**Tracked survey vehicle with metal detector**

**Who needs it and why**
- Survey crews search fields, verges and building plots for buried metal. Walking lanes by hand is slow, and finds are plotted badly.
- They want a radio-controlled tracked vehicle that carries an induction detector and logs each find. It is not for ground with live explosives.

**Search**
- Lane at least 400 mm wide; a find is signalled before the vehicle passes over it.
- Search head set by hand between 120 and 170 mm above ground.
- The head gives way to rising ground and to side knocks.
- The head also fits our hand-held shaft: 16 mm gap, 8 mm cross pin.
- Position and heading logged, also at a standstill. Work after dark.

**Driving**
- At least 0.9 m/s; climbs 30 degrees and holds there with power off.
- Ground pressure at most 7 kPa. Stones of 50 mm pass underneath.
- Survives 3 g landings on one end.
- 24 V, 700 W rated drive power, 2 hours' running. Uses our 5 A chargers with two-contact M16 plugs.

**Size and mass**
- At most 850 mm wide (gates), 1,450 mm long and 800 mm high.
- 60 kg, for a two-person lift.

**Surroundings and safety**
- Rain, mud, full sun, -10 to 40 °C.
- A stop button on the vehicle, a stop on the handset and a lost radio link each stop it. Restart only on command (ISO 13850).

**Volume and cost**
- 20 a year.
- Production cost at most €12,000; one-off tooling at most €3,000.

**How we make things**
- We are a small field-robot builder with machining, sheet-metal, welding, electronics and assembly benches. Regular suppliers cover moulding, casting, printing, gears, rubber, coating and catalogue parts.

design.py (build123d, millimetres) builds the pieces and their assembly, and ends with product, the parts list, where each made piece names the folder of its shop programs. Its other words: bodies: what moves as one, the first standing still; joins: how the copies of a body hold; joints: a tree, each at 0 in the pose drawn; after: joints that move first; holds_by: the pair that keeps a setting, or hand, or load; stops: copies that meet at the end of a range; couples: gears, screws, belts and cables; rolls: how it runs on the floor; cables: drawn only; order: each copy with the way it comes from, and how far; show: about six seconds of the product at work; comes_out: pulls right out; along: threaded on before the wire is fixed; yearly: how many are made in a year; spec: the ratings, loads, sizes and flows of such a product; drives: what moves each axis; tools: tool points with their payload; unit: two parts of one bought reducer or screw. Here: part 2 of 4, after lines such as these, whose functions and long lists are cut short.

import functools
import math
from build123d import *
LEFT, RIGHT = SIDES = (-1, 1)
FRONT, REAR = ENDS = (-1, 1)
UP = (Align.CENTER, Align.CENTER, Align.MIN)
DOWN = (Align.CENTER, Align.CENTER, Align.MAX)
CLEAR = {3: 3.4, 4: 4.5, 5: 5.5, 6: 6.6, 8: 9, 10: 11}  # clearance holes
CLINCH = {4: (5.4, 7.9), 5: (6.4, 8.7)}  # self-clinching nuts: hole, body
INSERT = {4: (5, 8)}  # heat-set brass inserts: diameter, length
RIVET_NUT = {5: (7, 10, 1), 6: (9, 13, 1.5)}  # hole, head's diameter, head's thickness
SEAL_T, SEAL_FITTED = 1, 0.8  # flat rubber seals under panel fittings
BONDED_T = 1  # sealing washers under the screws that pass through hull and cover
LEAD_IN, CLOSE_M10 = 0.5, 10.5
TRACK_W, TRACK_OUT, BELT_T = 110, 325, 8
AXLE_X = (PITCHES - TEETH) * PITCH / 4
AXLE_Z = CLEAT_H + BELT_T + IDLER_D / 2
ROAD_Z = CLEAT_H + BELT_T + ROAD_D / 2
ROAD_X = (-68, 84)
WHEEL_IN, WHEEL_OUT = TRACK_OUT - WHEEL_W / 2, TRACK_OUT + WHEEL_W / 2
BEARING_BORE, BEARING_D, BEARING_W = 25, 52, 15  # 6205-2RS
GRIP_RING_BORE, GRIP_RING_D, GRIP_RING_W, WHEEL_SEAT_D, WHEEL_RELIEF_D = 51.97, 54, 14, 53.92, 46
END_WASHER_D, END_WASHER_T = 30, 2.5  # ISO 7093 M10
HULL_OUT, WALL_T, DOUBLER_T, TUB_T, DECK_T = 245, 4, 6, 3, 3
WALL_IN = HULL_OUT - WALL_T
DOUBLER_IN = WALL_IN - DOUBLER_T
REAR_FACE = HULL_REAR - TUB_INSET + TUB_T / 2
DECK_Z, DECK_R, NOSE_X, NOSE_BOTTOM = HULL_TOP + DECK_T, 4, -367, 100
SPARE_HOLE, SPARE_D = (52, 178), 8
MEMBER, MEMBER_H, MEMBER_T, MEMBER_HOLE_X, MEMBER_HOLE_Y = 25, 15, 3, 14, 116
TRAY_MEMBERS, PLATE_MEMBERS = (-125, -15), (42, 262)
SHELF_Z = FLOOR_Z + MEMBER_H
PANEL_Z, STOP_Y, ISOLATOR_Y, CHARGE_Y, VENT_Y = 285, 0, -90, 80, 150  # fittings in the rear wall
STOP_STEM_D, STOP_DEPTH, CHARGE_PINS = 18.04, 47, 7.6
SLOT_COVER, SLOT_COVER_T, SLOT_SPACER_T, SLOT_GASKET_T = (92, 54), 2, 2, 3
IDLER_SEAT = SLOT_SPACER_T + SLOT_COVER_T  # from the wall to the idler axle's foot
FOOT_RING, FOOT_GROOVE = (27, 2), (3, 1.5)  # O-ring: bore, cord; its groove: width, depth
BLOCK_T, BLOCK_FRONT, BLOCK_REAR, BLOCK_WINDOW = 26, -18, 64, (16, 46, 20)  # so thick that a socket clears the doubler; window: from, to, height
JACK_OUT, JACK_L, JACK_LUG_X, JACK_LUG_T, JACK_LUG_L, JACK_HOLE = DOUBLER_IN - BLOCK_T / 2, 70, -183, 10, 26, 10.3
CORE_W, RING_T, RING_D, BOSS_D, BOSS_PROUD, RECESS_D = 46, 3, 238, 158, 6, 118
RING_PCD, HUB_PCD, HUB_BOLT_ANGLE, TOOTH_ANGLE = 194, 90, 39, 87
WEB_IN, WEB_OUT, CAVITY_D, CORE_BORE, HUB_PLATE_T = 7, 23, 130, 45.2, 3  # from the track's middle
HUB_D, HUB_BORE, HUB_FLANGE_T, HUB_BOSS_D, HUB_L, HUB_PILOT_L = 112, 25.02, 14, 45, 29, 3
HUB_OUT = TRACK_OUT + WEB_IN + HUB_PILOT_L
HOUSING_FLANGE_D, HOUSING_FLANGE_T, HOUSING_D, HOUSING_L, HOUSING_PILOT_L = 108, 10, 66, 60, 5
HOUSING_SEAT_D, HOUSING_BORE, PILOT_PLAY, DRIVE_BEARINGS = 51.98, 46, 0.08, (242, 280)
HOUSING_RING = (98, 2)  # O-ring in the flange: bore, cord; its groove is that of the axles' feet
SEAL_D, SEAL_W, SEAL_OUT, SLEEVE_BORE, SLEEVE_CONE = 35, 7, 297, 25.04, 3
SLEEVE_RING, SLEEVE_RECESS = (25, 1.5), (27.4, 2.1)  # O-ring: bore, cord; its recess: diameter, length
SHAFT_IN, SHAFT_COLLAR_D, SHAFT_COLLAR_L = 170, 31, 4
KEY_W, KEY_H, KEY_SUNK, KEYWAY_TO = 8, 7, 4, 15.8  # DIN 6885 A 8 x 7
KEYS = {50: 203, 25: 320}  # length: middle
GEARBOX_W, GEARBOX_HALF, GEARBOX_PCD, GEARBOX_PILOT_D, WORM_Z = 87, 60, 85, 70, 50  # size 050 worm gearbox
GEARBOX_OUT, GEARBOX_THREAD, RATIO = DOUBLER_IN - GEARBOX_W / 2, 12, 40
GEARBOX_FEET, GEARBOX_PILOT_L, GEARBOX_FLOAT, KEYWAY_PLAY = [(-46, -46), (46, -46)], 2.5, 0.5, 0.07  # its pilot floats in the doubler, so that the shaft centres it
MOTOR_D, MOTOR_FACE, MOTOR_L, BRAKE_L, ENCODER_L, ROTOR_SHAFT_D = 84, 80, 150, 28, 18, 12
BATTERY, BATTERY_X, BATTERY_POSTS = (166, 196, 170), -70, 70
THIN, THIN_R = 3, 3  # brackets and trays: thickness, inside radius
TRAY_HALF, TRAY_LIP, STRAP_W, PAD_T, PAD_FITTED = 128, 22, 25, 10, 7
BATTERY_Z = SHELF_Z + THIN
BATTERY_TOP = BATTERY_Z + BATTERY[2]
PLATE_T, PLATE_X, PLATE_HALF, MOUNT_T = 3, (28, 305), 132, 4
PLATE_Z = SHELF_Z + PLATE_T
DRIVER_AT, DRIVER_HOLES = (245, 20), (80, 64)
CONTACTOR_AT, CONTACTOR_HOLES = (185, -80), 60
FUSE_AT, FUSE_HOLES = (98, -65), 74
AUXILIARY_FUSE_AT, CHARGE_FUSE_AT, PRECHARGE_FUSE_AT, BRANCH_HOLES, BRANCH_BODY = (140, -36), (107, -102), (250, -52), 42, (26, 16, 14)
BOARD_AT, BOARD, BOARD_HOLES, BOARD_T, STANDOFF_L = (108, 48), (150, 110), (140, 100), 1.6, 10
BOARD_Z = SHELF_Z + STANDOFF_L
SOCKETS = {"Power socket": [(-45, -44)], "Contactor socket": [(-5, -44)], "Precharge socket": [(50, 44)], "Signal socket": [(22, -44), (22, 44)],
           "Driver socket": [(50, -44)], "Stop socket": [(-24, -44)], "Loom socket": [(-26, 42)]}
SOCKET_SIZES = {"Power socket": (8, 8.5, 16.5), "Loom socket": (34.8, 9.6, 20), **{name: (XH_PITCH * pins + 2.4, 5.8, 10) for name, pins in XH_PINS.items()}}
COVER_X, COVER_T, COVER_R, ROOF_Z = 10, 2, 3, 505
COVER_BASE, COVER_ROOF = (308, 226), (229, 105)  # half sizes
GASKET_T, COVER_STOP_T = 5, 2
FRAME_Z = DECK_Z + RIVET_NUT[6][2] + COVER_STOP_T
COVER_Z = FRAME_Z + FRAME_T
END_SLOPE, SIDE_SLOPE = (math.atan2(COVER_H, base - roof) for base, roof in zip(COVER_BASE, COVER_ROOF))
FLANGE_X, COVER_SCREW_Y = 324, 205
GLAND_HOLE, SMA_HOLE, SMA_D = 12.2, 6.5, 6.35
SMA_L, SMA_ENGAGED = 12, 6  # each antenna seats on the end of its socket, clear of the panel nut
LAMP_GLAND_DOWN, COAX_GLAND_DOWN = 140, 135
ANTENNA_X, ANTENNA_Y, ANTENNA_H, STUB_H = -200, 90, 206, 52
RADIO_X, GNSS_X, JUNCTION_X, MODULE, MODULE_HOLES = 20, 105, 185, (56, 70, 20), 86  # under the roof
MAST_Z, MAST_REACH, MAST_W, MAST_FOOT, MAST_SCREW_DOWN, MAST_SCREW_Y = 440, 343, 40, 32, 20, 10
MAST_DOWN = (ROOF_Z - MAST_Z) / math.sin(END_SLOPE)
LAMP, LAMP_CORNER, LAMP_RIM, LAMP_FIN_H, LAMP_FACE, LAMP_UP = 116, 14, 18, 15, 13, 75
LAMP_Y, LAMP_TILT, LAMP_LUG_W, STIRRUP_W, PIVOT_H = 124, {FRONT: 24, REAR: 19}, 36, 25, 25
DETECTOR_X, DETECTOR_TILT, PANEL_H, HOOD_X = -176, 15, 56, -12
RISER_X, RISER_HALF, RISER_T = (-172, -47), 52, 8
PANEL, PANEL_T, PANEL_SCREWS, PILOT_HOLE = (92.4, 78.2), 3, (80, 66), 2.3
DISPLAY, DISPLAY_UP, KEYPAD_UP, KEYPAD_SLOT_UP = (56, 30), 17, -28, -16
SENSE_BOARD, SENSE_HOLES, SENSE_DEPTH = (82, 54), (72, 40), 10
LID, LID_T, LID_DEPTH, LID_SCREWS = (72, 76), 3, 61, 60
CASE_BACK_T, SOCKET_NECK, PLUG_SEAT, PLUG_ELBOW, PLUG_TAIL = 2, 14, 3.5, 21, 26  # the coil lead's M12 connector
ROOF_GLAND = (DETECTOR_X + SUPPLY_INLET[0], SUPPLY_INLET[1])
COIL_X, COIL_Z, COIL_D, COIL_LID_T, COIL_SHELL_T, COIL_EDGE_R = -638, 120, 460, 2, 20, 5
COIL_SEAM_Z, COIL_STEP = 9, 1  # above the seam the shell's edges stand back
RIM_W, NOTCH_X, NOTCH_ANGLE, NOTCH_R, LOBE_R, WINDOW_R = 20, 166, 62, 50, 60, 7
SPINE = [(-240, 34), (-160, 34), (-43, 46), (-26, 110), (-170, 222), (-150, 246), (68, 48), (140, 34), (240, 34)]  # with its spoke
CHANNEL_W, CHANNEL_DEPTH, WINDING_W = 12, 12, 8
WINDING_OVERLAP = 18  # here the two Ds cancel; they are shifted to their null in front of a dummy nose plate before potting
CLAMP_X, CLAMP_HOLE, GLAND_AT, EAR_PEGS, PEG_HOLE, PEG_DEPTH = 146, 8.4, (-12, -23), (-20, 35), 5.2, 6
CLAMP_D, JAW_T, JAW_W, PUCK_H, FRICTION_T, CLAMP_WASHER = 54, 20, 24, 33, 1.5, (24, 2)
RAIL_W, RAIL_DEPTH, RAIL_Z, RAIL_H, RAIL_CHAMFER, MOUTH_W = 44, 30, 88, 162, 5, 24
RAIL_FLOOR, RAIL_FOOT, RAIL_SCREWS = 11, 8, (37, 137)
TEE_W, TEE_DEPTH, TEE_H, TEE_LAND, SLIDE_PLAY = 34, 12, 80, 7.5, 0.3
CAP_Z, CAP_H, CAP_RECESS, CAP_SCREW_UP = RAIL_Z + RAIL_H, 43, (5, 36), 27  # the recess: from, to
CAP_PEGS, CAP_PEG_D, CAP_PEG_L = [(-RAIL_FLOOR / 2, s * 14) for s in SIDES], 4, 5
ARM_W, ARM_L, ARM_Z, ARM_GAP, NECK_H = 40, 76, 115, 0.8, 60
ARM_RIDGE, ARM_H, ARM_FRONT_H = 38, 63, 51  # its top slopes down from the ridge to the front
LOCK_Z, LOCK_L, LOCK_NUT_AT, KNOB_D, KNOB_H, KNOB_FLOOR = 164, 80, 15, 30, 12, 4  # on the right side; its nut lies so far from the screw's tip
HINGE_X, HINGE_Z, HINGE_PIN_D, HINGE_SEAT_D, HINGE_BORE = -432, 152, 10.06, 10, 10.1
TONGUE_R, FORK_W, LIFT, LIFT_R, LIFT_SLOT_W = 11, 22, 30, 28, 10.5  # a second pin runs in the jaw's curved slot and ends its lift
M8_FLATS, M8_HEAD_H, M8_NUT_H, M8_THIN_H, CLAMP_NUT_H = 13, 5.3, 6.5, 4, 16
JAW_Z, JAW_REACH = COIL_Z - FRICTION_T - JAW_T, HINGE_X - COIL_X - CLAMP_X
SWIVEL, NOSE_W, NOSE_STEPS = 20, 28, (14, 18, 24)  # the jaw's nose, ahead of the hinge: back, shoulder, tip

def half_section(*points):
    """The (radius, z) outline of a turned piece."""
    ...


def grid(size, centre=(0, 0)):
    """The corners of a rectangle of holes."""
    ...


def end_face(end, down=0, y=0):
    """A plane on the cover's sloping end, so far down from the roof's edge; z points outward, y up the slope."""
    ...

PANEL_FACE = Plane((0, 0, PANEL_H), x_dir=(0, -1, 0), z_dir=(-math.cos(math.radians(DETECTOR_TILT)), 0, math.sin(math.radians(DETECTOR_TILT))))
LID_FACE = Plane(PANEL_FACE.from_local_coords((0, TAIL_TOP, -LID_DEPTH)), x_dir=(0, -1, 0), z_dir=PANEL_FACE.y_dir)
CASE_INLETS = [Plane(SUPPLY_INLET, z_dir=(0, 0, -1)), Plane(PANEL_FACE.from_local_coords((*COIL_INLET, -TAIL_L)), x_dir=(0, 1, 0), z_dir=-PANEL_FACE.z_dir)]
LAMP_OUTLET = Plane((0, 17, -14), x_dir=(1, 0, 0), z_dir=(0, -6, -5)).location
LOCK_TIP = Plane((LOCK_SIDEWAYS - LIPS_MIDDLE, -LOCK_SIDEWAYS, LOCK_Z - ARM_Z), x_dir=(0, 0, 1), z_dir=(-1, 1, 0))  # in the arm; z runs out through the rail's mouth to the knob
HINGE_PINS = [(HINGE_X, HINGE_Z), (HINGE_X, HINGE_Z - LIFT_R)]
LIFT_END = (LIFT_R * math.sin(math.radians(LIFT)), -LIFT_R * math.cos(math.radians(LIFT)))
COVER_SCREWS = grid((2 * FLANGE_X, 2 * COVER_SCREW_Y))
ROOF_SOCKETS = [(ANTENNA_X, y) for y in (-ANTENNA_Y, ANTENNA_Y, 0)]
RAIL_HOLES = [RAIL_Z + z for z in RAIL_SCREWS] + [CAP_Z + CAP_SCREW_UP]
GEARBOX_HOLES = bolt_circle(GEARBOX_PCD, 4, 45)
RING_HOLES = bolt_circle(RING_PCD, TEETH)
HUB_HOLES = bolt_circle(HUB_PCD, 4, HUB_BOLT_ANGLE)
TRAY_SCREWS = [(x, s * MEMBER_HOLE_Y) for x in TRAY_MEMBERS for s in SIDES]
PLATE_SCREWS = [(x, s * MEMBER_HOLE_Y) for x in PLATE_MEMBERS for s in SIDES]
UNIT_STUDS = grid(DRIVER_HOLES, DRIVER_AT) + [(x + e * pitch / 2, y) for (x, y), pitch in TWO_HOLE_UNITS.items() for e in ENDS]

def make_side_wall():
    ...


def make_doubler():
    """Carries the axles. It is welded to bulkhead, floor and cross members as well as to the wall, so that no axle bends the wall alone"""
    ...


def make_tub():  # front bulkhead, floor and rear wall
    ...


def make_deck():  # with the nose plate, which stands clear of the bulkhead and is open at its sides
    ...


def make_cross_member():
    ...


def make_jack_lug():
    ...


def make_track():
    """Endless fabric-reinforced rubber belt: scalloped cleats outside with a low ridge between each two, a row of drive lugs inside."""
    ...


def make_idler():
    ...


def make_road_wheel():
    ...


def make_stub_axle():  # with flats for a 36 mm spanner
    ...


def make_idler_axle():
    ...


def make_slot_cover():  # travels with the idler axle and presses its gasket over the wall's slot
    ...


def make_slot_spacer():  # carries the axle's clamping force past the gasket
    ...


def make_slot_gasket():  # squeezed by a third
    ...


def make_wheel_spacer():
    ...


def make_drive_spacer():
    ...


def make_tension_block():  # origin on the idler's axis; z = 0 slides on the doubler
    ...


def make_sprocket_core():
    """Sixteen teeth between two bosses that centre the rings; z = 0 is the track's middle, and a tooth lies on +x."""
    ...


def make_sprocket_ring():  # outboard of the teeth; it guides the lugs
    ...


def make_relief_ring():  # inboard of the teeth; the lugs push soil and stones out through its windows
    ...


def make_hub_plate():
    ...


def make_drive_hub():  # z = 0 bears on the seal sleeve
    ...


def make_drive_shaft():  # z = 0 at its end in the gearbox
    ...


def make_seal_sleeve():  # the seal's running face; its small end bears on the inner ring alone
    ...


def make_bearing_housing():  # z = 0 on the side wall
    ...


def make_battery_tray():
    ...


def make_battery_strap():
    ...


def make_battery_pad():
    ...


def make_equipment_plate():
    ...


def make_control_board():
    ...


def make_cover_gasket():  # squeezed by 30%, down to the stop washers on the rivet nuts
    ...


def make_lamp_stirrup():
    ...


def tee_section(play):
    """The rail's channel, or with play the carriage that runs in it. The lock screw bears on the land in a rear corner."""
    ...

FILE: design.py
def make_rail_cap():  # the carriage's neck stops against the bridge under its recess
    with BuildPart() as cap:
        with BuildSketch(Plane.YZ) as front:
            Rectangle(RAIL_W, CAP_H, align=(Align.CENTER, Align.MIN))
            fillet(front.vertices().group_by(Axis.Y)[-1], 15)
        extrude(amount=-RAIL_DEPTH)
        chamfer(cap.faces().sort_by(Axis.X)[0].edges().filter_by(lambda edge: edge.center().Z > 1), RAIL_CHAMFER)
        with BuildSketch(Plane.YZ.offset(-RAIL_FLOOR)), Locations((0, sum(CAP_RECESS) / 2)):
            RectangleRounded(MOUTH_W, CAP_RECESS[1] - CAP_RECESS[0], 9)
        extrude(amount=-RAIL_DEPTH, mode=Mode.SUBTRACT)
        with Locations((-RAIL_FLOOR, 0)):  # for the head of the carriage's tee
            Box(TEE_DEPTH + SLIDE_PLAY, TEE_W, TEE_H - NECK_H + 1, align=(Align.MAX, Align.CENTER, Align.MIN), mode=Mode.SUBTRACT)
        with Locations(*CAP_PEGS):
            Cylinder(CAP_PEG_D / 2, CAP_PEG_L, align=DOWN)
        chamfer(cap.edges().group_by(Axis.Z)[0], LEAD_IN)
        with Locations(Plane((-RAIL_FLOOR, 0, CAP_SCREW_UP), z_dir=(-1, 0, 0))):
            CounterSinkHole(CLEAR[5] / 2, 11.2 / 2, RAIL_FLOOR, 90)
        with BuildSketch(Plane.YZ):  # slides down over the rivet nut's head
            SlotCenterToCenter(2 * CAP_SCREW_UP, RIVET_NUT[5][1] + 0.6, rotation=90)
        extrude(amount=-RIVET_NUT[5][2], mode=Mode.SUBTRACT)
    return cap.part


def nut_pocket():
    with BuildSketch() as pocket:
        RegularPolygon((M8_FLATS + SLIDE_PLAY) / 2, 6, major_radius=False)
    return pocket.sketch


def make_height_knob():  # a star knob that holds the lock screw's head
    with BuildPart() as knob:
        with BuildSketch() as star:
            Circle(KNOB_D / 2)
            with PolarLocations(KNOB_D / 2 + 2, 6, 30):
                Circle(5, mode=Mode.SUBTRACT)
            fillet(star.vertices(), 1.5)
        extrude(amount=KNOB_H)
        Hole(CLAMP_HOLE / 2)
        with BuildSketch(Plane.XY.offset(KNOB_FLOOR)):
            add(nut_pocket())
        extrude(amount=KNOB_H, mode=Mode.SUBTRACT)
    return knob.part


def tongue_outline(radius, *corners):
    """Round the hinge and the far end of the jaw's slot, and on through further corners."""
    with BuildSketch() as outline:
        Polygon(*corners, LIFT_END, (0, 0), align=None)
        offset(amount=radius)
    return outline.sketch


def make_coil_arm():
    """The carriage, with a fork for the jaw; z = 0 is its underside. The slanting lock screw forces the tee against both lips and one side of the rail, which leaves no play."""
    back, hinge, lips = -RAIL_DEPTH - ARM_GAP, (HINGE_X - NOSE_X, HINGE_Z - ARM_Z), RAIL_FLOOR + TEE_DEPTH
    with BuildPart() as arm:
        with BuildSketch(Plane.XZ):
            Polygon((back, 0), (back, NECK_H), (-ARM_RIDGE, ARM_H), (-ARM_L, ARM_FRONT_H), (-ARM_L, 0), align=None)
        extrude(amount=ARM_W / 2, both=True)
        chamfer(arm.edges().filter_by(lambda edge: abs(edge.center().Y) > 1 and edge.center().X < back - 1), 1)
        with BuildSketch() as tee, Locations((-SLIDE_PLAY, SLIDE_PLAY)):
            add(tee_section(SLIDE_PLAY))
        extrude(amount=NECK_H)
        with BuildSketch():  # its head stands above the neck
            add(tee.sketch)
            split(bisect_by=Plane.YZ.offset(-lips))
        extrude(amount=TEE_H)
        with BuildSketch(Plane.XZ), Locations(hinge):
            add(tongue_outline(TONGUE_R + 0.5, (-ARM_L, 0), (-ARM_L, -ARM_H), (LIFT_END[0], -ARM_H)))
        extrude(amount=FORK_W / 2, both=True, mode=Mode.SUBTRACT)
        with Locations(*[Plane.XZ.shift_origin((x - NOSE_X, 0, z - ARM_Z)) for x, z in HINGE_PINS]):
            Hole(HINGE_SEAT_D / 2)
        with Locations(LOCK_TIP):
            Cylinder(CLAMP_HOLE / 2, LOCK_L, align=UP, mode=Mode.SUBTRACT)
        with BuildSketch(LOCK_TIP.offset(LOCK_NUT_AT + M8_NUT_H)):  # the lock screw's nut drops in from above
            add(nut_pocket())
            Rectangle(TEE_H, M8_FLATS + SLIDE_PLAY, align=(Align.MIN, Align.CENTER))
        extrude(amount=-M8_NUT_H - SLIDE_PLAY, mode=Mode.SUBTRACT)
    return arm.part


def make_coil_jaw():
    """Origin on the hinge. Its weight holds it level on the lower pin; rising ground lifts the coil with 10 N."""
    bottom, (back, shoulder, tip) = JAW_Z - HINGE_Z, NOSE_STEPS
    spare = math.degrees((LIFT_SLOT_W - HINGE_PIN_D) / 2 / LIFT_R)
    swing = CenterArc((0, 0), LIFT_R, spare - 90, LIFT - 2 * spare)
    with BuildPart() as jaw:
        with BuildSketch(Plane.XY.offset(bottom)), Locations((-JAW_REACH, 0)):
            Circle(CLAMP_D / 2)
            Rectangle(JAW_REACH - back, JAW_W, align=(Align.MIN, Align.CENTER))
        extrude(amount=JAW_T)
        with BuildSketch(Plane.XY.offset(bottom)):  # the flanks of the coil's notch lie flat on this nose at the ends of its swing
            half = [(-back, NOSE_W / 2), (-shoulder, NOSE_W / 2), (-tip, NOSE_W / 2 - (tip - shoulder) * math.tan(math.radians(NOTCH_ANGLE - SWIVEL)))]
            Polygon(*half, *[(x, -y) for x, y in reversed(half)], align=None)
        extrude(amount=-bottom - 2)
        with BuildSketch(Plane.XZ):
            add(tongue_outline(TONGUE_R, (TONGUE_R - shoulder, -TONGUE_R), (TONGUE_R - shoulder, bottom + TONGUE_R)))
            with Locations((-shoulder, bottom)):
                Rectangle(TONGUE_R, TONGUE_R, align=(Align.MIN, Align.MIN))
            Circle(HINGE_BORE / 2, mode=Mode.SUBTRACT)
            SlotArc(swing, LIFT_SLOT_W, mode=Mode.SUBTRACT)
        extrude(amount=FORK_W / 2 - SLIDE_PLAY, both=True)
        with BuildSketch(Plane.XY.offset(bottom)), Locations((-JAW_REACH, 0)):
            add(nut_pocket())
        extrude(amount=CLAMP_NUT_H, mode=Mode.SUBTRACT)
        with Locations((-JAW_REACH, 0)):
            Hole(8.6 / 2)
    return jaw.part


def make_hinge_pin():  # tight in the arm's cheeks, free in the jaw
    with BuildPart() as hinge_pin:
        Cylinder(HINGE_PIN_D / 2, ARM_W, align=UP)
        chamfer(hinge_pin.edges().filter_by(GeomType.CIRCLE), LEAD_IN)
    return hinge_pin.part


def make_clamp_puck():  # its tail lies against the jaw's nose, so that it can't turn with the coil
    r, waist = CLAMP_D / 2, 21
    with BuildPart() as puck:
        revolve(half_section((8.4 / 2, 0), (r - 1, 0), (r - 1, waist - 2), (r - 3, waist), (r, waist + 2), (r, PUCK_H - 2), (r - 2, PUCK_H), (8.4 / 2, PUCK_H)), Axis.Z)
        with Locations((r / 2, 0)):
            Box(JAW_REACH - NOSE_STEPS[-1] - SLIDE_PLAY - r / 2, JAW_W, waist - 2, align=(Align.MIN, Align.CENTER, Align.MIN))
    return puck.part


def make_friction_washer():
    with BuildPart() as washer:
        Cylinder(CLAMP_D / 2 - 6, FRICTION_T, align=UP)
        Hole(8.4 / 2)
    return washer.part


# ======== Search coil, double-D
@functools.cache
def coil_outline():
    reach = COIL_D / 2
    with BuildSketch() as outline:
        Circle(reach)
        for end in ENDS:
            flare = reach * math.tan(math.radians(NOTCH_ANGLE))
            Polygon((end * NOTCH_X, 0), (end * (NOTCH_X + reach), -end * flare), (end * (NOTCH_X + reach), end * flare), align=None, mode=Mode.SUBTRACT)
        fillet(outline.vertices().filter_by(lambda v: abs(v.Y) > 1), LOBE_R)
        fillet(outline.vertices().filter_by(lambda v: abs(v.Y) < 1), NOTCH_R)
    return outline.sketch


@functools.cache
def coil_plan():
    with BuildSketch() as spine:
        Polygon(*[(x, -y) for x, y in SPINE], *reversed(SPINE), align=None)
        fillet(spine.vertices().filter_by(lambda v: math.hypot(v.X, v.Y) < NOTCH_X), 12)
    with BuildSketch() as windows:
        add(offset(coil_outline(), -RIM_W, mode=Mode.PRIVATE))
        add(spine.sketch, mode=Mode.SUBTRACT)
        offset(amount=-WINDOW_R)
        offset(amount=WINDOW_R)
    with BuildSketch() as plan:
        add(coil_outline())
        add(windows.sketch, mode=Mode.SUBTRACT)
    return plan.sketch


@functools.cache
def winding_loop():
    """The area inside one D: round the rim of its lobe, and along the far side of the spine."""
    with BuildSketch() as loop:
        add(offset(coil_outline(), -RIM_W / 2, mode=Mode.PRIVATE))
        split(bisect_by=Plane.XZ.offset(WINDING_OVERLAP), keep=Keep.BOTTOM)
        fillet(loop.vertices().group_by(Axis.Y)[0], 14)
    return loop.sketch


def winding_band(width):
    return offset(winding_loop(), width / 2) - offset(winding_loop(), -width / 2)


def make_coil_shell():
    channel = winding_band(CHANNEL_W)
    with BuildPart() as shell:
        extrude(coil_plan(), COIL_SEAM_Z)
        extrude(offset(coil_plan(), -COIL_STEP, mode=Mode.PRIVATE), COIL_SHELL_T)
        fillet(shell.faces().sort_by(Axis.Z)[-1].edges(), COIL_EDGE_R)
        for turn in (0, 180):
            extrude(channel.rotate(Axis.Z, turn), CHANNEL_DEPTH, dir=(0, 0, 1), mode=Mode.SUBTRACT)
        with Locations((CLAMP_X, 0)):
            Hole(CLAMP_HOLE / 2)
        with Locations((*GLAND_AT, COIL_SHELL_T)):
            Hole(12 / 2, COIL_SHELL_T - CHANNEL_DEPTH)
        with Locations(*[(x, 0, COIL_SHELL_T) for x in EAR_PEGS]):
            Hole(PEG_HOLE / 2, PEG_DEPTH)
    return shell.part


def make_coil_lid():  # closes the channels from below
    with BuildPart() as lid:
        extrude(coil_plan(), COIL_LID_T)
        with Locations((CLAMP_X, 0)):
            Hole(8.4 / 2)
    return lid.part


def make_coil_ears():  # for a hand-held shaft; they stand empty on the vehicle
    with BuildPart() as ears:
        with BuildSketch(Plane.XZ) as side:
            Polygon((-34, 0), (54, 0), (54, 3), (10, 42), (-34, 3), align=None)
            fillet(side.vertices().sort_by(Axis.Y)[-1], 10)
            with Locations((10, 24)):
                Circle(8.2 / 2, mode=Mode.SUBTRACT)
        extrude(amount=13, both=True)
        with Locations((10, 0, 3)):
            Box(100, 16, 50, align=UP, mode=Mode.SUBTRACT)
        with Locations(*[(x, 0) for x in EAR_PEGS]):
            Cylinder(PEG_HOLE / 2 - 0.2, PEG_DEPTH - 2, align=DOWN)
    return ears.part


def make_winding():  # self-bonded enamelled copper in a foil shield with one break; 1.05 m a turn, and 0.8 uH times the turns squared
    band = winding_band(WINDING_W)
    with BuildPart() as winding:
        extrude(band, CHANNEL_DEPTH / 2, dir=(0, 0, 1))
    return winding.part


# ======== Bought: the gearmotor. Origin on the output axis (y), in its middle plane; the motor points forward
WORM_AXIS = Plane((0, 0, WORM_Z), x_dir=(0, 1, 0), z_dir=(-1, 0, 0))
MOTOR_END = MOTOR_FACE + MOTOR_L


def on_worm_axis(*points):
    return WORM_AXIS * half_section(*points)


def make_gearbox_housing():
    with BuildPart() as housing:
        with BuildSketch(Plane.XZ):
            with Locations((0, (WORM_Z - GEARBOX_HALF) / 2)):
                RectangleRounded(2 * GEARBOX_HALF, GEARBOX_HALF + WORM_Z, 8)
        extrude(amount=GEARBOX_W / 2 - 3, both=True)
        with Locations(Plane.XZ):
            Cylinder(50, GEARBOX_W)
            Cylinder((GEARBOX_PILOT_D - PILOT_PLAY) / 2, GEARBOX_W + 2 * GEARBOX_PILOT_L)
            with Locations(*GEARBOX_FEET):
                Cylinder(10, GEARBOX_W)
        chamfer(housing.edges().filter_by(lambda edge: abs(edge.center().Y) > GEARBOX_W / 2 + GEARBOX_PILOT_L - 0.1), LEAD_IN)
        revolve(on_worm_axis((0, -GEARBOX_HALF - 2), (34, -GEARBOX_HALF - 2), (34, MOTOR_FACE - 8), (45, MOTOR_FACE - 8), (45, MOTOR_FACE), (0, MOTOR_FACE)), Axis(WORM_AXIS.origin, WORM_AXIS.z_dir))
        with Locations(Plane.XZ):
            Cylinder(42, 26, mode=Mode.SUBTRACT)
            Hole(40.1 / 2)
        with Locations(WORM_AXIS):
            Cylinder(14, 80, mode=Mode.SUBTRACT)
            with Locations((0, 0, MOTOR_FACE)):
                Hole(ROTOR_SHAFT_D / 2 + 0.05, MOTOR_FACE + GEARBOX_HALF - 4)
        for side in SIDES:
            with Locations(*[Plane((x, side * GEARBOX_W / 2, z), z_dir=(0, side, 0)) for x, z in GEARBOX_HOLES + GEARBOX_FEET]):
                Hole(8 / 2, GEARBOX_THREAD)
    return housing.part


def make_worm_wheel():  # with its hollow shaft, along z
    with BuildPart() as worm_wheel:
        Cylinder(40 / 2, GEARBOX_W + 2 * GEARBOX_PILOT_L)
        Cylinder(39, 25.6)
        Hole(HUB_BORE / 2)
        chamfer(worm_wheel.edges().filter_by(GeomType.CIRCLE).group_by(SortBy.RADIUS)[0], 2 * LEAD_IN)
        Box(KEYWAY_TO, KEY_W + KEYWAY_PLAY, GEARBOX_W + 2 * GEARBOX_PILOT_L, align=(Align.MIN, Align.CENTER, Align.CENTER), mode=Mode.SUBTRACT)
    return worm_wheel.part


def make_motor_stator():  # along z, as are the pieces below
    bore = ROTOR_SHAFT_D / 2 + 0.05
    with BuildPart() as stator:
        revolve(half_section((bore, MOTOR_FACE), (45, MOTOR_FACE), (45, MOTOR_FACE + 10), (MOTOR_D / 2, MOTOR_FACE + 10), (MOTOR_D / 2, MOTOR_END), (bore, MOTOR_END),
                             (bore, MOTOR_END - 10), (30, MOTOR_END - 10), (30, MOTOR_FACE + 14), (bore, MOTOR_FACE + 14)), Axis.Z)
        with Locations((0, -MOTOR_D / 2 - 3, MOTOR_END - 30)):  # terminal box
            Box(30, 14, 30)
    return stator.part


def make_motor_rotor():  # worm, armature and commutator on one shaft
    r, tail = ROTOR_SHAFT_D / 2, MOTOR_END + BRAKE_L + ENCODER_L - 4
    with BuildPart() as rotor:
        revolve(half_section((0, 5 - GEARBOX_HALF), (r, 5 - GEARBOX_HALF), (r, -39.8), (10.5, -39.8), (10.5, 39.8), (r, 39.8), (r, MOTOR_FACE + 22), (29, MOTOR_FACE + 22), (29, MOTOR_END - 42),
                             (14, MOTOR_END - 42), (14, MOTOR_END - 16), (r, MOTOR_END - 16), (r, tail), (0, tail)), Axis.Z)
    return rotor.part


def make_brake_body():
    with BuildPart() as body:
        revolve(half_section((29, 0), (35, 0), (35, BRAKE_L - 1), (34, BRAKE_L), (8, BRAKE_L), (8, 6), (29, 6)), Axis.Z)
    return body.part


def make_encoder_case():
    with BuildPart() as case:
        revolve(half_section((18, 0), (22, 0), (22, ENCODER_L - 2), (20, ENCODER_L), (0, ENCODER_L), (0, ENCODER_L - 2), (18, ENCODER_L - 2)), Axis.Z)
    return case.part


def ring(bore, outside, height):
    with BuildPart() as body:
        Cylinder(outside / 2, height, align=UP)
        Hole(bore / 2)
    return body.part


# ======== Bought: bearings, seal, keys
def make_bearing_outer_ring():  # with its two seals
    with BuildPart() as outer:
        revolve(half_section((17.1, 0.6), (22.5, 0.6), (22.5, 0), (BEARING_D / 2, 0), (BEARING_D / 2, BEARING_W), (22.5, BEARING_W), (22.5, BEARING_W - 0.6), (17.1, BEARING_W - 0.6)), Axis.Z)
    return outer.part


def make_shaft_seal():  # DIN 3760 A 35 x 52 x 7; z = 0 is its back, and its lip faces the weather
    r, outside = SEAL_D / 2, BEARING_D / 2
    with BuildPart() as seal:
        revolve(half_section((outside - 0.6, 0), (outside, 0.7), (outside, SEAL_W), (outside - 2.2, SEAL_W), (outside - 2.2, 2), (r + 2.2, 2), (r + 2.4, 6.6), (r + 1.6, 6.6), (r, 5), (r + 1.4, 2), (r + 1.5, 0)), Axis.Z)
    return seal.part


def o_ring(bore, cord):
    with BuildPart() as seal:
        Torus((bore + cord) / 2, cord / 2)
    return seal.part


def parallel_key(length):
    with BuildPart() as key:
        with BuildSketch():
            SlotOverall(length, KEY_W)
        extrude(amount=KEY_H)
        chamfer(key.faces().filter_by(Axis.Z).edges(), 0.3)
    return key.part


# ======== Bought: electrics. What sits in the hull
def make_battery():
    with BuildPart() as battery:
        Box(*BATTERY, align=UP)
        fillet(battery.edges().filter_by(Axis.Z), 6)
        with Locations((0, 0, BATTERY[2])), GridLocations(0, 2 * BATTERY_POSTS, 1, 2):
            Cylinder(8, 8, align=UP)
    return battery.part


def make_motor_driver():
    with BuildPart() as driver:
        Box(DRIVER_HOLES[0] + 10, DRIVER_HOLES[1] + 12, MOUNT_T, align=UP)
        Box(64, DRIVER_HOLES[1] + 12, 26, align=UP)
        with Locations((0, 0, 26)):
            with GridLocations(0, 6, 1, 7):  # between the fins
                Box(64, 3, 12, align=DOWN, mode=Mode.SUBTRACT)
            with GridLocations(22, 60, 3, 2):  # terminals
                Box(14, 12, 8, align=UP)
        with Locations(*grid(DRIVER_HOLES)):
            Hole(CLEAR[4] / 2)
    return driver.part


def foot(pitch, width):
    """The mounting flange of a small unit, with a screw hole at each end."""
    with BuildSketch() as flange:
        RectangleRounded(pitch + 12, width, 4)
        with GridLocations(pitch, 0, 2, 1):
            Circle(CLEAR[4] / 2, mode=Mode.SUBTRACT)
    return flange.sketch


def make_contactor():
    with BuildPart() as contactor:
        extrude(foot(CONTACTOR_HOLES, 30), MOUNT_T)
        Cylinder(22, 52, align=UP)
        with Locations((0, 0, 52)), GridLocations(24, 0, 2, 1):
            Cylinder(5, 10, align=UP)
    return contactor.part


def make_fuse_holder():
    with BuildPart() as holder:
        extrude(foot(FUSE_HOLES, 28), MOUNT_T)
        Box(58, 28, 18, align=UP)
        with Locations((0, 0, 18)):
            Box(16, 12, 7, align=UP)  # the fuse
            with GridLocations(36, 0, 2, 1):
                Cylinder(5, 10, align=UP)
    return holder.part


def branch_fuse():
    with BuildPart() as holder:
        extrude(foot(BRANCH_HOLES, BRANCH_BODY[1]), MOUNT_T)
        Box(*BRANCH_BODY, align=UP)
        with Locations((0, -4, BRANCH_BODY[2])):
            Box(19, 5, 8, align=UP)  # the blade fuse
    return holder.part


def roof_module(height):
    with BuildPart() as module:
        extrude(foot(MODULE_HOLES, 20), 2)
        with BuildSketch():
            RectangleRounded(MODULE[1], MODULE[0], 4)
        extrude(amount=height)
    return module.part


def board_socket(size):  # header with its keyed, latched plug
    with BuildPart() as socket:
        Box(*size, align=UP)
        with Locations((0, size[1] / 2, size[2])):
            Box(4, 3, size[2] / 2, align=DOWN)
    return socket.part


def make_stop_body():  # for a 22.3 mm hole; z = 0 on the panel
    with BuildPart() as body:
        Cylinder(29.5 / 2, 11, align=UP)
        fillet(body.edges().group_by(Axis.Z)[-1], 1.2)
        Cylinder(22 / 2, 13, align=DOWN)
        with Locations((0, 0, 11)):
            Hole(STOP_STEM_D / 2 + 0.15, 6)
    return body.part


def make_stop_head():
    with BuildPart() as head:
        with Locations((0, 0, 20)):
            Cylinder(40 / 2, 19, align=UP)
        fillet(head.edges().group_by(Axis.Z)[-1], 9.5)
        fillet(head.edges().group_by(Axis.Z)[0], 1.5)
        with Locations((0, 0, 10.2)):
            Cylinder(STOP_STEM_D / 2, 26, align=UP)
        with BuildSketch(Plane.XY.offset(39)):  # arrows: twist to release
            for angle in (0, 120, 240):
                SlotArc(CenterArc((0, 0), 7.6, angle, 60), 1.4)
            with PolarLocations(7.6, 3):
                RegularPolygon(2.8, 3, rotation=30)
        extrude(amount=-0.7, mode=Mode.SUBTRACT)
    return head.part


def make_stop_nut():
    with BuildPart() as ring_nut:
        with BuildSketch(Plane.XY.offset(-2)):
            Circle(29 / 2)
            Circle(22 / 2, mode=Mode.SUBTRACT)
            with PolarLocations(29 / 2, 12):
                Circle(1.45, mode=Mode.SUBTRACT)
        extrude(amount=-6)
    return ring_nut.part


def make_stop_contacts():  # two blocks with sunk screw terminals
    with BuildPart() as contacts:
        with BuildSketch(Plane.XY.offset(-13)):
            RectangleRounded(29.5, 29.5, 2)
        extrude(amount=-6)
        with Locations((0, 0, -STOP_DEPTH)):
            with GridLocations(10, 0, 2, 1):
                Box(9.7, 38, STOP_DEPTH - 19, align=UP)
            with GridLocations(10, 38, 2, 2), Locations((0, 0, 8)):
                Box(4.5, 12, 4.5, mode=Mode.SUBTRACT)
            with GridLocations(10, 28, 2, 2):
                Cylinder(3.25, 6, mode=Mode.SUBTRACT)
                with Locations((0, 0, 1)):
                    Cylinder(2.75, 2.4, align=UP)
                    Box(5.5, 1, 1.6, mode=Mode.SUBTRACT)
    return contacts.part


def make_charge_socket():  # z = 0 on the panel's back; its contacts are sunk, as they are live
    with BuildPart() as socket:
        revolve(half_section((0, -7.5), (8, -7.5), (8, -2.5), (9.5, -2.5), (9.5, 0), (8, 0), (8, 11.1), (7.6, 11.5), (0, 11.5)), Axis.Z)
        with Locations((0, 6.6, 2)):  # for the plug's key
            Box(2.2, 1.2, 12, align=UP, mode=Mode.SUBTRACT)
        with GridLocations(CHARGE_PINS, 0, 2, 1):
            Cylinder(1, 12, align=DOWN)
            with Locations((0, 0, 11.5)):
                Hole(1.1, 9)
    return socket.part


def make_charge_cap():
    with BuildPart() as cap:
        revolve(half_section((8, 0), (9.5, 0), (9.5, 6.5), (8.5, 7.5), (0, 7.5), (0, 5), (8, 5)), Axis.Z)
    return cap.part


def make_coil_plug():  # M12, angled; the lead leaves along +y
    with BuildPart() as plug:
        revolve(half_section((6, 0), (7.5, 0), (7.5, 12), (6.5, 12), (6.5, PLUG_ELBOW + 4.5), (4.5, PLUG_ELBOW + 6.5), (0, PLUG_ELBOW + 6.5), (0, 8), (6, 8)), Axis.Z)
        with Locations(Plane((0, 0, PLUG_ELBOW), z_dir=(0, 1, 0))):
            Cylinder(5.5, PLUG_TAIL, align=UP)
    return plug.part


def make_isolator():  # z = 0 on the panel's back
    with BuildPart() as isolator:
        Box(50, 50, 36, align=DOWN)
        fillet(isolator.edges().filter_by(Axis.Z), 8)
        Cylinder(11, 18, align=UP)
        Cylinder(4.05, 30, align=UP)
        with Locations((0, 0, -36)), GridLocations(26, 0, 2, 1):
            Cylinder(5, 10, align=DOWN)
    return isolator.part


def make_isolator_knob():
    with BuildPart() as knob:
        with Locations((0, 0, 6)):
            Box(8, 40, 14, align=UP)
        fillet(knob.edges(), 2)
        Cylinder(8, 18, align=UP)
        Cylinder(4, 12, align=UP, mode=Mode.SUBTRACT)
    return knob.part


def panel_fitting(thread, length, flange, height, bore=0):
    """A threaded neck on +z, with its flange or body on -z."""
    with BuildPart() as fitting:
        Cylinder(thread / 2, length, align=UP)
        Cylinder(flange / 2, height, align=DOWN)
        if bore:
            with Locations((0, 0, length)):
                Hole(bore / 2, length - 1)
    return fitting.part


def make_gland():  # M12 x 1.5
    with BuildPart() as gland:
        with BuildSketch():
            RegularPolygon(15 / 2, 6, major_radius=False)
        extrude(amount=3.5)
        revolve(half_section((0, -8), (6, -8), (6, 5.5), (8.4, 5.5), (8.4, 16), (7.6, 19), (6, 22), (0, 22)), Axis.Z)
        Hole(7 / 2)
    return gland.part


def make_coil_gland():  # M12 x 1.5, with a spiral bend guard
    with BuildPart() as gland:
        with BuildSketch():
            RegularPolygon(16 / 2, 6, major_radius=False)
        extrude(amount=5)
        revolve(half_section((0, -7), (6, -7), (6, 5), (8.5, 5), (8.5, 18), (7.5, 20), (6, 52), (0, 52)), Axis.Z)
        with Locations(*[(0, 0, z) for z in range(24, 50, 6)]):
            Cylinder(8, 2, mode=Mode.SUBTRACT)
            Cylinder(5, 2)
        Hole(7.2 / 2)
    return gland.part


def antenna(*profile):
    """An antenna on its SMA coupling nut, 1/4-36."""
    with BuildPart() as body:
        revolve(half_section((SMA_D / 2, 0), *profile, (0, profile[-1][1]), (0, SMA_ENGAGED), (SMA_D / 2, SMA_ENGAGED)), Axis.Z)
    return body.part


def make_rod_antenna():
    return antenna((6.5, 0), (7.5, 4), (7.5, 76), (7, 78), (6.2, ANTENNA_H - 5), (5, ANTENNA_H - 1.5), (2.5, ANTENNA_H))


def make_stub_antenna():
    return antenna((4.5, 0), (4.5, 12), (5, 12), (4.5, STUB_H + 12), (3, STUB_H + 14))


def make_helix_antenna():
    return antenna((4.5, 0), (4.5, 22), (17, 23), (18.5, 25), (18.5, 41), (17.5, 42), (17, 89), (15, 91))


def make_lamp_housing():
    """Origin on the tilt bolt; the lamp shines along +z. Curved fins cool its back."""
    back = LAMP_FACE - LAMP_RIM
    with BuildSketch() as fins:
        for side in SIDES:
            with Locations((side * (LAMP / 2 + 12), LAMP_UP)):
                for radius in range(68, 20, -9):
                    Circle(radius)
                    Circle(radius - 3, mode=Mode.SUBTRACT)
        for side in SIDES:
            with Locations((0, LAMP_UP + side * LAMP / 2)):
                Rectangle(3, 36)
        with Locations((0, LAMP_UP)):
            RectangleRounded(LAMP - 4, LAMP - 4, LAMP_CORNER, mode=Mode.INTERSECT)
    with BuildPart() as finned:
        for depth, size in ((0, LAMP - 2), (LAMP_FIN_H, LAMP - 34)):
            with BuildSketch(Plane.XY.offset(back - depth)), Locations((0, LAMP_UP)):
                RectangleRounded(size, size, LAMP_CORNER)
        loft()
        extrude(Pos(0, 0, back) * fins.sketch, LAMP_FIN_H, dir=(0, 0, -1), mode=Mode.INTERSECT)
    with BuildPart() as housing:
        with BuildSketch(Plane.XY.offset(back)):
            with Locations((0, LAMP_UP)):
                RectangleRounded(LAMP, LAMP, LAMP_CORNER)
        extrude(amount=LAMP_RIM)
        add(finned.part)
        with BuildSketch(Plane.ZY):
            with Locations((0, 10)):
                SlotCenterToCenter(20, 16, rotation=90)
            Circle(CLEAR[6] / 2, mode=Mode.SUBTRACT)
        extrude(amount=LAMP_LUG_W / 2, both=True)
        with Locations(LAMP_OUTLET):
            Cylinder(6, 18, align=DOWN)
        with BuildSketch(Plane.XY.offset(LAMP_FACE)):
            with Locations((0, LAMP_UP)):
                RectangleRounded(LAMP - 5, LAMP - 5, LAMP_CORNER - 2.5)
        extrude(amount=-5, mode=Mode.SUBTRACT)
    return housing.part


def make_lamp_optic():  # sixteen LEDs, each in its cup
    with BuildPart() as optic:
        with BuildSketch():
            RectangleRounded(LAMP - 5, LAMP - 5, LAMP_CORNER - 2.5)
        extrude(amount=-5)
        with GridLocations(25, 25, 4, 4):
            Cone(4, 10, 3, align=DOWN, mode=Mode.SUBTRACT)
    return optic.part


def make_display():  # z = 0 on the panel's back
    with BuildPart() as display:
        Box(*DISPLAY, PANEL_T - 0.5, align=UP)
        Box(DISPLAY[0] + 6, DISPLAY[1] + 6, 3, align=DOWN)
    return display.part


def make_keypad():  # five keys in an arch over a round one
    with BuildPart() as keypad:
        with BuildSketch():
            Circle(26)
            split(bisect_by=Plane.XZ, keep=Keep.BOTTOM)
            Circle(10)
        extrude(amount=0.6)
        with BuildSketch():
            Circle(24)
            Circle(14, mode=Mode.SUBTRACT)
            split(bisect_by=Plane.XZ.offset(-1), keep=Keep.BOTTOM)
            with PolarLocations(19, 4, 36, 144):
                Rectangle(14, 2.5, mode=Mode.SUBTRACT)
            Circle(8)
        extrude(amount=2)
    return keypad.part


# ======== Bought: fasteners
def socket_screw(d, length, *head):
    """head: its outline from the bearing face up."""
    with BuildPart() as screw:
        revolve(half_section((0, -length), (d / 2 - 0.4, -length), (d / 2, 0.4 - length), *head, (0, head[-1][1])), Axis.Z)
        with BuildSketch(Plane.XY.offset(head[-1][1])):
            RegularPolygon(0.36 * d, 6, major_radius=False)
        extrude(amount=-0.4 * d, mode=Mode.SUBTRACT)
    return screw.part


def cap_screw(d, length):  # ISO 4762
    r = {3: 5.5, 4: 7, 5: 8.5, 6: 10, 8: 13, 10: 16}[d] / 2
    return socket_screw(d, length, (d / 2, 0), (r, 0), (r, 0.9 * d), (r - 0.1 * d, d))


def button_screw(d, length):  # ISO 7380
    r = {4: 7.6, 6: 10.5}[d] / 2
    return socket_screw(d, length, (d / 2, 0), (r, 0), (r, 0.08 * d), (0.8 * r, 0.35 * d), (0.48 * r, 0.55 * d))


def pan_screw(length):  # 2.9 mm, thread-forming
    with BuildPart() as screw:
        revolve(half_section((0, -length), (0.3, -length), (1.45, 2.3 - length), (1.45, 0), (2.75, 0), (2.75, 1.4), (1.8, 2.4), (0, 2.4)), Axis.Z)
    return screw.part


def hex_bolt(d, length, flats, height):  # ISO 4017
    with BuildPart() as bolt:
        with BuildSketch():
            RegularPolygon(flats / 2, 6, major_radius=False)
        extrude(amount=height)
        Cylinder(d / 2, length, align=DOWN)
    return bolt.part


def nut(d, flats, height, collar=0):
    with BuildPart() as body:
        with BuildSketch():
            RegularPolygon(flats / 2, 6, major_radius=False)
        extrude(amount=height)
        if collar:  # holds the nylon insert
            Cylinder(0.46 * flats, height + collar, align=UP)
        Hole(d / 2)
    return body.part


def pin(d, length, align=UP):
    with BuildPart() as body:
        Cylinder(d / 2, length, align=align)
    return body.part


def insert(d):  # z = 0 is flush with its host
    outside, length = INSERT[d]
    with BuildPart() as body:
        Cylinder(outside / 2, length, align=DOWN)
        Hole(d / 2)
    return body.part


def clinch_nut(d):
    shank, outside = CLINCH[d]
    with BuildPart() as body:
        revolve(half_section((d / 2, -0.9), (shank / 2, -0.9), (shank / 2, 0), (outside / 2, 0), (outside / 2, 2), (d / 2, 2)), Axis.Z)
    return body.part


def make_blanking_plug():  # snaps into the side wall
    r = SPARE_D / 2
    with BuildPart() as plug:
        revolve(half_section((0, 1), (r + 1, 1), (r + 1.5, 0), (r, 0), (r, -WALL_T), (r + 0.35, -WALL_T), (r - 0.3, -WALL_T - 3), (r - 0.9, -WALL_T - 3), (r - 0.9, 0), (0, 0)), Axis.Z)
    return plug.part


def rivet_nut(d, neck, length, closed=0):
    """Flat head, drawn before it is set; the thread runs from the neck to its length, and a closed end lies beyond."""
    hole, head, thickness = RIVET_NUT[d]
    with BuildPart() as body:
        Cylinder(head / 2, thickness, align=UP)
        Cylinder(hole / 2 - 0.05, length + closed, align=DOWN)
        with Locations((0, 0, thickness)):
            Hole(d / 2, thickness + length + closed / 2)
            Hole(0.58 * d, thickness + neck)
    return body.part


# ======== Places
def facing(point, z_dir, x_dir=None):
    return Plane(point, x_dir=x_dir, z_dir=z_dir).location


def outward(side, x, out, z):
    """On an axle: z points away from the hull."""
    return facing((x, side * out, z), (0, side, 0), (1, 0, 0))


def on_drive(side, out):
    """On the drive's axis, turned as the sprocket stands."""
    return outward(side, AXLE_X, out, AXLE_Z) * Rot(0, 0, -side * TOOTH_ANGLE)


def on_motor(side, along=0):
    return facing((AXLE_X - along, side * GEARBOX_OUT, AXLE_Z + WORM_Z), (-1, 0, 0), (0, 1, 0))

def on_jack(side, x):
    return facing((x, side * JACK_OUT, AXLE_Z), (1, 0, 0), (0, -side, 0))


def on_rear(y, out=0):
    return facing((REAR_FACE + out, y, PANEL_Z), (1, 0, 0), (0, 1, 0))


def on_end(end, down, y=0):
    return COVER_AT * end_face(end, down, y).location


def on_lamp(end, side):
    tilt = math.radians(LAMP_TILT[end])
    return facing((COVER_X + end * FLANGE_X, side * LAMP_Y, COVER_Z + PIVOT_H), (end * math.cos(tilt), 0, -math.sin(tilt)), (0, end, 0))


def on_nose(z, depth):
    return facing((NOSE_X - depth, 0, z), (-1, 0, 0))


FLIP = Rot(180, 0, 0)
IN_KEYWAY = Pos(BEARING_BORE / 2 - KEY_SUNK, 0) * Rot(0, 90, 0)
COVER_AT = Pos(COVER_X, 0, COVER_Z)
CASE_AT = Pos(DETECTOR_X, 0, ROOF_Z + RISER_T)
PANEL_AT = CASE_AT * PANEL_FACE.location
COIL_AT = Pos(COIL_X, 0, COIL_Z)
SWIVEL_AT = Pos(COIL_X + CLAMP_X, 0, COIL_Z)
ARM_AT = Pos(NOSE_X, 0, ARM_Z)
LOCK_AT = ARM_AT * LOCK_TIP.location
CONTROL_AT = Pos(*BOARD_AT, BOARD_Z)
CEILING, BEHIND_SEAL = ROOF_Z - COVER_T, -TUB_T - SEAL_FITTED
ROAD_AXLES = [(s, x, ROAD_Z) for s in SIDES for x in ROAD_X]
AXLES = [(s, -AXLE_X, AXLE_Z) for s in SIDES] + ROAD_AXLES
BEARING_PLACES = [outward(s, x, out, z) for s, x, z in AXLES for out in (WHEEL_IN, WHEEL_OUT - BEARING_W)] + [on_drive(s, out) for s in SIDES for out in DRIVE_BEARINGS]
END_PLACES = ([outward(s, x, WHEEL_OUT, z) for s, x, z in AXLES] + [on_drive(s, HUB_OUT) for s in SIDES] + [outward(s, x, DOUBLER_IN, z) * FLIP for s, x, z in ROAD_AXLES]
              + [outward(s, -AXLE_X, DOUBLER_IN - BLOCK_T, AXLE_Z) * FLIP for s in SIDES])
LAMPS = [(e, s) for e in ENDS for s in SIDES]
SMA_PLACES = [Pos(x, y, ROOF_Z) for x, y in ROOF_SOCKETS] + [Pos(COVER_X + e * MAST_REACH, 0, MAST_Z + THIN) for e in ENDS]
SMA_BACKS = [place * Pos(0, 0, -sheet) for place, sheet in zip(SMA_PLACES, [COVER_T] * len(ROOF_SOCKETS) + [THIN] * len(ENDS))]
ANTENNA_PLACES = [place * Pos(0, 0, SMA_L - SMA_ENGAGED) for place in SMA_BACKS]
MAST_PLACES = [on_end(e, MAST_DOWN + MAST_SCREW_DOWN, s * MAST_SCREW_Y) for e in ENDS for s in SIDES]
GLAND_HOLES = [on_end(e, LAMP_GLAND_DOWN, s * LAMP_Y) for e, s in LAMPS] + [on_end(e, COAX_GLAND_DOWN) for e in ENDS] + [Pos(*ROOF_GLAND, ROOF_Z)]
SUPPLY_GLAND_AT, COIL_SOCKET_AT = (CASE_AT * plane.location for plane in CASE_INLETS)
COIL_PLUG_AT, LID_AT = COIL_SOCKET_AT * Pos(0, 0, PLUG_SEAT) * Rot(0, 0, 90), CASE_AT * LID_FACE.location
CASE_SCREW_PLACES = ([PANEL_AT * Pos(hole) for hole in grid(PANEL_SCREWS)] + [LID_AT * Pos(0, e * LID_SCREWS / 2, LID_T) for e in ENDS]
                     + [PANEL_AT * Pos(x, y, -SENSE_DEPTH - BOARD_T) * FLIP for x, y in grid(SENSE_HOLES)])
LEFT_SIDE = Plane((0, -COVER_ROOF[1], ROOF_Z), x_dir=(1, 0, 0), z_dir=(0, -math.sin(SIDE_SLOPE), math.cos(SIDE_SLOPE))).location

if __name__ == "__main__":
    side_wall, doubler, jack_lug, member, track, idler, road_wheel = make_side_wall(), make_doubler(), make_jack_lug(), make_cross_member(), make_track(), make_idler(), make_road_wheel()
    stub_axle, wheel_spacer, block, inner_race, outer_race = make_stub_axle(), make_wheel_spacer(), make_tension_block(), ring(BEARING_BORE, 33.6, BEARING_W), make_bearing_outer_ring()
    end_washer, end_screw, ring_screw, hub_screw, hub_washer = ring(10.5, END_WASHER_D, END_WASHER_T), cap_screw(10, 25), button_screw(6, 60), cap_screw(10, 35), ring(10.5, 20, 2)
    jack_nut, housing_screw, shelf_screw, board_screw, m4_seal = nut(10, 16, 5), cap_screw(8, 30), cap_screw(5, 12), cap_screw(3, 6), ring(4.5, 7, BONDED_T)
    lock_nut, module_nut, sma_socket, sma_nut = nut(6, 10, 5.2, 1.8), nut(4, 7, 3.2, 1.8), panel_fitting(SMA_D, SMA_L, 9, 12), nut(SMA_D, 8, 2)
    lamp_housing, lamp_optic, stirrup, winding, rail_screw = make_lamp_housing(), make_lamp_optic(), make_lamp_stirrup(), make_winding(), socket_screw(5, 25, (2.5, -3.1), (5.6, 0))
    grip_ring = ring(GRIP_RING_BORE, GRIP_RING_D, GRIP_RING_W)  # as fitted, without its waves
    assembly = Compound(children=[
        Location() * make_tub(),  # Tub-1
        *[outward(LEFT, 0, -s * (HULL_OUT - WALL_T / 2) - WALL_T / 2, 0) * side_wall for s in SIDES],  # Side wall
        *[outward(LEFT, 0, -s * (WALL_IN - DOUBLER_T / 2) - DOUBLER_T / 2, 0) * doubler for s in SIDES],  # Doubler
        *[on_jack(s, JACK_LUG_X) * jack_lug for s in SIDES],  # Jack lug
        *[Pos(x + MEMBER_HOLE_X, 0, SHELF_Z) * Rot(0, 180, 0) * member for x in TRAY_MEMBERS + PLATE_MEMBERS],  # Cross member
        *[Pos(x, y, SHELF_Z - MEMBER_T) * FLIP * clinch_nut(5) for x, y in TRAY_SCREWS + PLATE_SCREWS],  # Shelf nut
        Location() * make_deck(),  # Deck-1
        *[Pos(COVER_X + x, y, DECK_Z) * rivet_nut(6, 7.5, 18.5, closed=3) for x, y in COVER_SCREWS],  # Rivet nut
        *[Pos(COVER_X + x, y, FRAME_Z - COVER_STOP_T) * ring(6.4, 12, COVER_STOP_T) for x, y in COVER_SCREWS],  # Cover stop
        *[on_nose(z, 0) * rivet_nut(5, 6.5, 12) for z in RAIL_HOLES],  # Rail nut
        *[outward(s, SPARE_HOLE[0], HULL_OUT, SPARE_HOLE[1]) * make_blanking_plug() for s in SIDES],  # Blanking plug
        Pos(COVER_X, 0, DECK_Z) * make_cover_gasket(),  # Cover gasket-1

        *[outward(LEFT, 0, -s * TRACK_OUT, AXLE_Z) * track for s in SIDES],  # Track
        *[outward(s, -AXLE_X, TRACK_OUT, AXLE_Z) * idler for s in SIDES],  # Idler
        *[outward(s, x, TRACK_OUT, z) * road_wheel for s, x, z in ROAD_AXLES],  # Road wheel
        *[outward(s, -AXLE_X, HULL_OUT, AXLE_Z) * make_slot_spacer() for s in SIDES],  # Slot spacer
        *[outward(s, -AXLE_X, HULL_OUT + SLOT_SPACER_T - SLOT_GASKET_T, AXLE_Z) * make_slot_gasket() for s in SIDES],  # Slot gasket
        *[outward(s, -AXLE_X, HULL_OUT + SLOT_SPACER_T, AXLE_Z) * make_slot_cover() for s in SIDES],  # Slot cover
        *[outward(s, x, HULL_OUT + (IDLER_SEAT if z == AXLE_Z else 0) + FOOT_GROOVE[1] / 2, z) * o_ring(*FOOT_RING) for s, x, z in AXLES],  # Axle seal
        *[outward(s, -AXLE_X, HULL_OUT + IDLER_SEAT, AXLE_Z) * make_idler_axle() for s in SIDES],  # Idler axle
        *[outward(s, x, HULL_OUT, z) * stub_axle for s, x, z in ROAD_AXLES],  # Stub axle
        *[outward(s, x, WHEEL_IN + BEARING_W, z) * wheel_spacer for s, x, z in AXLES],  # Wheel spacer
        *[outward(s, x, out, z) * grip_ring for s, x, z in AXLES for out in (WHEEL_IN + BEARING_W - GRIP_RING_W, WHEEL_OUT - BEARING_W)],  # Tolerance ring
        *[place * inner_race for place in BEARING_PLACES],  # Bearing inner ring
        *[place * outer_race for place in BEARING_PLACES],  # Bearing outer ring
        *[place * end_washer for place in END_PLACES],  # End washer
        *[place * Pos(0, 0, END_WASHER_T) * end_screw for place in END_PLACES[:-2]],  # End screw
        *[place * Pos(0, 0, END_WASHER_T) * cap_screw(10, 45) for place in END_PLACES[-2:]],  # Slide clamp screw
        *[outward(s, -AXLE_X, DOUBLER_IN, AXLE_Z) * FLIP * block for s in SIDES],  # Tension block
        *[on_jack(s, JACK_LUG_X + JACK_LUG_T) * hex_bolt(10, JACK_L, 16, 6.4) for s in SIDES],  # Jack screw
        *[on_jack(s, JACK_LUG_X - 0.1 - 5 * k) * jack_nut for s in SIDES for k in (1, 2)],  # Jack nut

        *[on_drive(s, TRACK_OUT) * make_sprocket_core() for s in SIDES],  # Sprocket core
        *[on_drive(s, TRACK_OUT + CORE_W / 2) * make_sprocket_ring() for s in SIDES],  # Sprocket ring
        *[on_drive(s, TRACK_OUT - CORE_W / 2 - RING_T) * make_relief_ring() for s in SIDES],  # Relief ring
        *[on_drive(s, TRACK_OUT + CORE_W / 2 + RING_T) * Pos(hole) * ring_screw for s in SIDES for hole in RING_HOLES],  # Ring screw
        *[on_drive(s, TRACK_OUT - CORE_W / 2 - RING_T) * Pos(hole) * FLIP * lock_nut for s in SIDES for hole in RING_HOLES],  # Ring nut
        *[on_drive(s, TRACK_OUT + WEB_OUT) * make_hub_plate() for s in SIDES],  # Hub plate
        *[on_drive(s, TRACK_OUT + WEB_OUT + HUB_PLATE_T) * Pos(hole) * hub_washer for s in SIDES for hole in HUB_HOLES],  # Hub washer
        *[on_drive(s, TRACK_OUT + WEB_OUT + HUB_PLATE_T + 2) * Pos(hole) * hub_screw for s in SIDES for hole in HUB_HOLES],  # Hub screw
        *[on_drive(s, HUB_OUT - HUB_L) * make_drive_hub() for s in SIDES],  # Drive hub
        *[on_drive(s, SHAFT_IN) * make_drive_shaft() for s in SIDES],  # Drive shaft
        *[on_drive(s, KEYS[25]) * IN_KEYWAY * parallel_key(25) for s in SIDES],  # Hub key
        *[on_drive(s, KEYS[50]) * IN_KEYWAY * parallel_key(50) for s in SIDES],  # Gearbox key
        *[on_drive(s, DRIVE_BEARINGS[0] + BEARING_W) * make_drive_spacer() for s in SIDES],  # Drive spacer
        *[on_drive(s, DRIVE_BEARINGS[1] + BEARING_W) * make_seal_sleeve() for s in SIDES],  # Seal sleeve
        *[on_drive(s, HUB_OUT - HUB_L - SLEEVE_RECESS[1] / 2) * o_ring(*SLEEVE_RING) for s in SIDES],  # Sleeve seal
        *[on_drive(s, SEAL_OUT) * make_shaft_seal() for s in SIDES],  # Shaft seal
        *[outward(s, AXLE_X, HULL_OUT, AXLE_Z) * make_bearing_housing() for s in SIDES],  # Bearing housing
        *[outward(s, AXLE_X, HULL_OUT + FOOT_GROOVE[1] / 2, AXLE_Z) * o_ring(*HOUSING_RING) for s in SIDES],  # Housing gasket
        *[outward(s, AXLE_X, HULL_OUT + HOUSING_FLANGE_T, AXLE_Z) * Pos(hole) * ring(8.7, 13, BONDED_T) for s in SIDES for hole in GEARBOX_HOLES],  # Housing screw seal
        *[outward(s, AXLE_X, HULL_OUT + HOUSING_FLANGE_T + BONDED_T, AXLE_Z) * Pos(hole) * housing_screw for s in SIDES for hole in GEARBOX_HOLES],  # Housing screw
        *[outward(s, AXLE_X + x, HULL_OUT, AXLE_Z + z) * ring(8.7, 13, BONDED_T) for s in SIDES for x, z in GEARBOX_FEET],  # Gearbox screw seal
        *[outward(s, AXLE_X + x, HULL_OUT + BONDED_T, AXLE_Z + z) * cap_screw(8, 20) for s in SIDES for x, z in GEARBOX_FEET],  # Gearbox screw
        *[Pos(AXLE_X, s * GEARBOX_OUT, AXLE_Z) * make_gearbox_housing() for s in SIDES],  # Gearbox housing
        *[on_drive(s, GEARBOX_OUT) * make_worm_wheel() for s in SIDES],  # Worm wheel
        *[on_motor(s) * make_motor_stator() for s in SIDES],  # Motor stator
        *[on_motor(s) * make_motor_rotor() for s in SIDES],  # Motor rotor
        *[on_motor(s, MOTOR_END) * make_brake_body() for s in SIDES],  # Brake body
        *[on_motor(s, MOTOR_END + 0.3) * ring(ROTOR_SHAFT_D, 54, 5.4) for s in SIDES],  # Brake disc
        *[on_motor(s, MOTOR_END + BRAKE_L) * make_encoder_case() for s in SIDES],  # Encoder case
        *[on_motor(s, MOTOR_END + BRAKE_L + 6) * ring(ROTOR_SHAFT_D, 30, 6) for s in SIDES],  # Encoder magnet

        Pos(BATTERY_X, 0, SHELF_Z) * make_battery_tray(),  # Battery tray-1
        Pos(BATTERY_X, 0, BATTERY_Z) * make_battery(),  # Battery-1
        *[Pos(x, 0, BATTERY_Z) * make_battery_strap() for x in TRAY_MEMBERS],  # Battery strap
        *[Pos(x, 0, BATTERY_TOP + PAD_FITTED - PAD_T) * make_battery_pad() for x in TRAY_MEMBERS],  # Battery pad
        Pos(0, 0, SHELF_Z) * make_equipment_plate(),  # Equipment plate-1
        *[Pos(x, y, z) * shelf_screw for holes, z in ((TRAY_SCREWS, BATTERY_Z + THIN), (PLATE_SCREWS, PLATE_Z)) for x, y in holes],  # Shelf screw
        Pos(*DRIVER_AT, PLATE_Z) * make_motor_driver(),  # Motor driver-1
        Pos(*CONTACTOR_AT, PLATE_Z) * make_contactor(),  # Contactor-1
        Pos(*FUSE_AT, PLATE_Z) * make_fuse_holder(),  # Main fuse-1
        Pos(*AUXILIARY_FUSE_AT, PLATE_Z) * branch_fuse(),  # Auxiliary fuse-1
        Pos(*CHARGE_FUSE_AT, PLATE_Z) * branch_fuse(),  # Charge fuse-1
        Pos(*PRECHARGE_FUSE_AT, PLATE_Z) * branch_fuse(),  # Precharge fuse-1
        *[Pos(x, y, SHELF_Z) * pin(4, 15) for x, y in UNIT_STUDS],  # Unit stud
        *[Pos(x, y, PLATE_Z + MOUNT_T) * module_nut for x, y in UNIT_STUDS],  # Unit nut
        *[Pos(x, y, SHELF_Z) * ring(3, 4.2, STANDOFF_L) for x, y in grid(BOARD_HOLES, BOARD_AT)],  # Standoff
        CONTROL_AT * make_control_board(),  # Control board-1
        *[CONTROL_AT * Pos(x, y, BOARD_T) * board_screw for x, y in grid(BOARD_HOLES)],  # Board screw
        *[CONTROL_AT * Pos(x, y, BOARD_T) * board_socket(SOCKET_SIZES["Power socket"]) for x, y in SOCKETS["Power socket"]],  # Power socket
        *[CONTROL_AT * Pos(x, y, BOARD_T) * board_socket(SOCKET_SIZES["Contactor socket"]) for x, y in SOCKETS["Contactor socket"]],  # Contactor socket
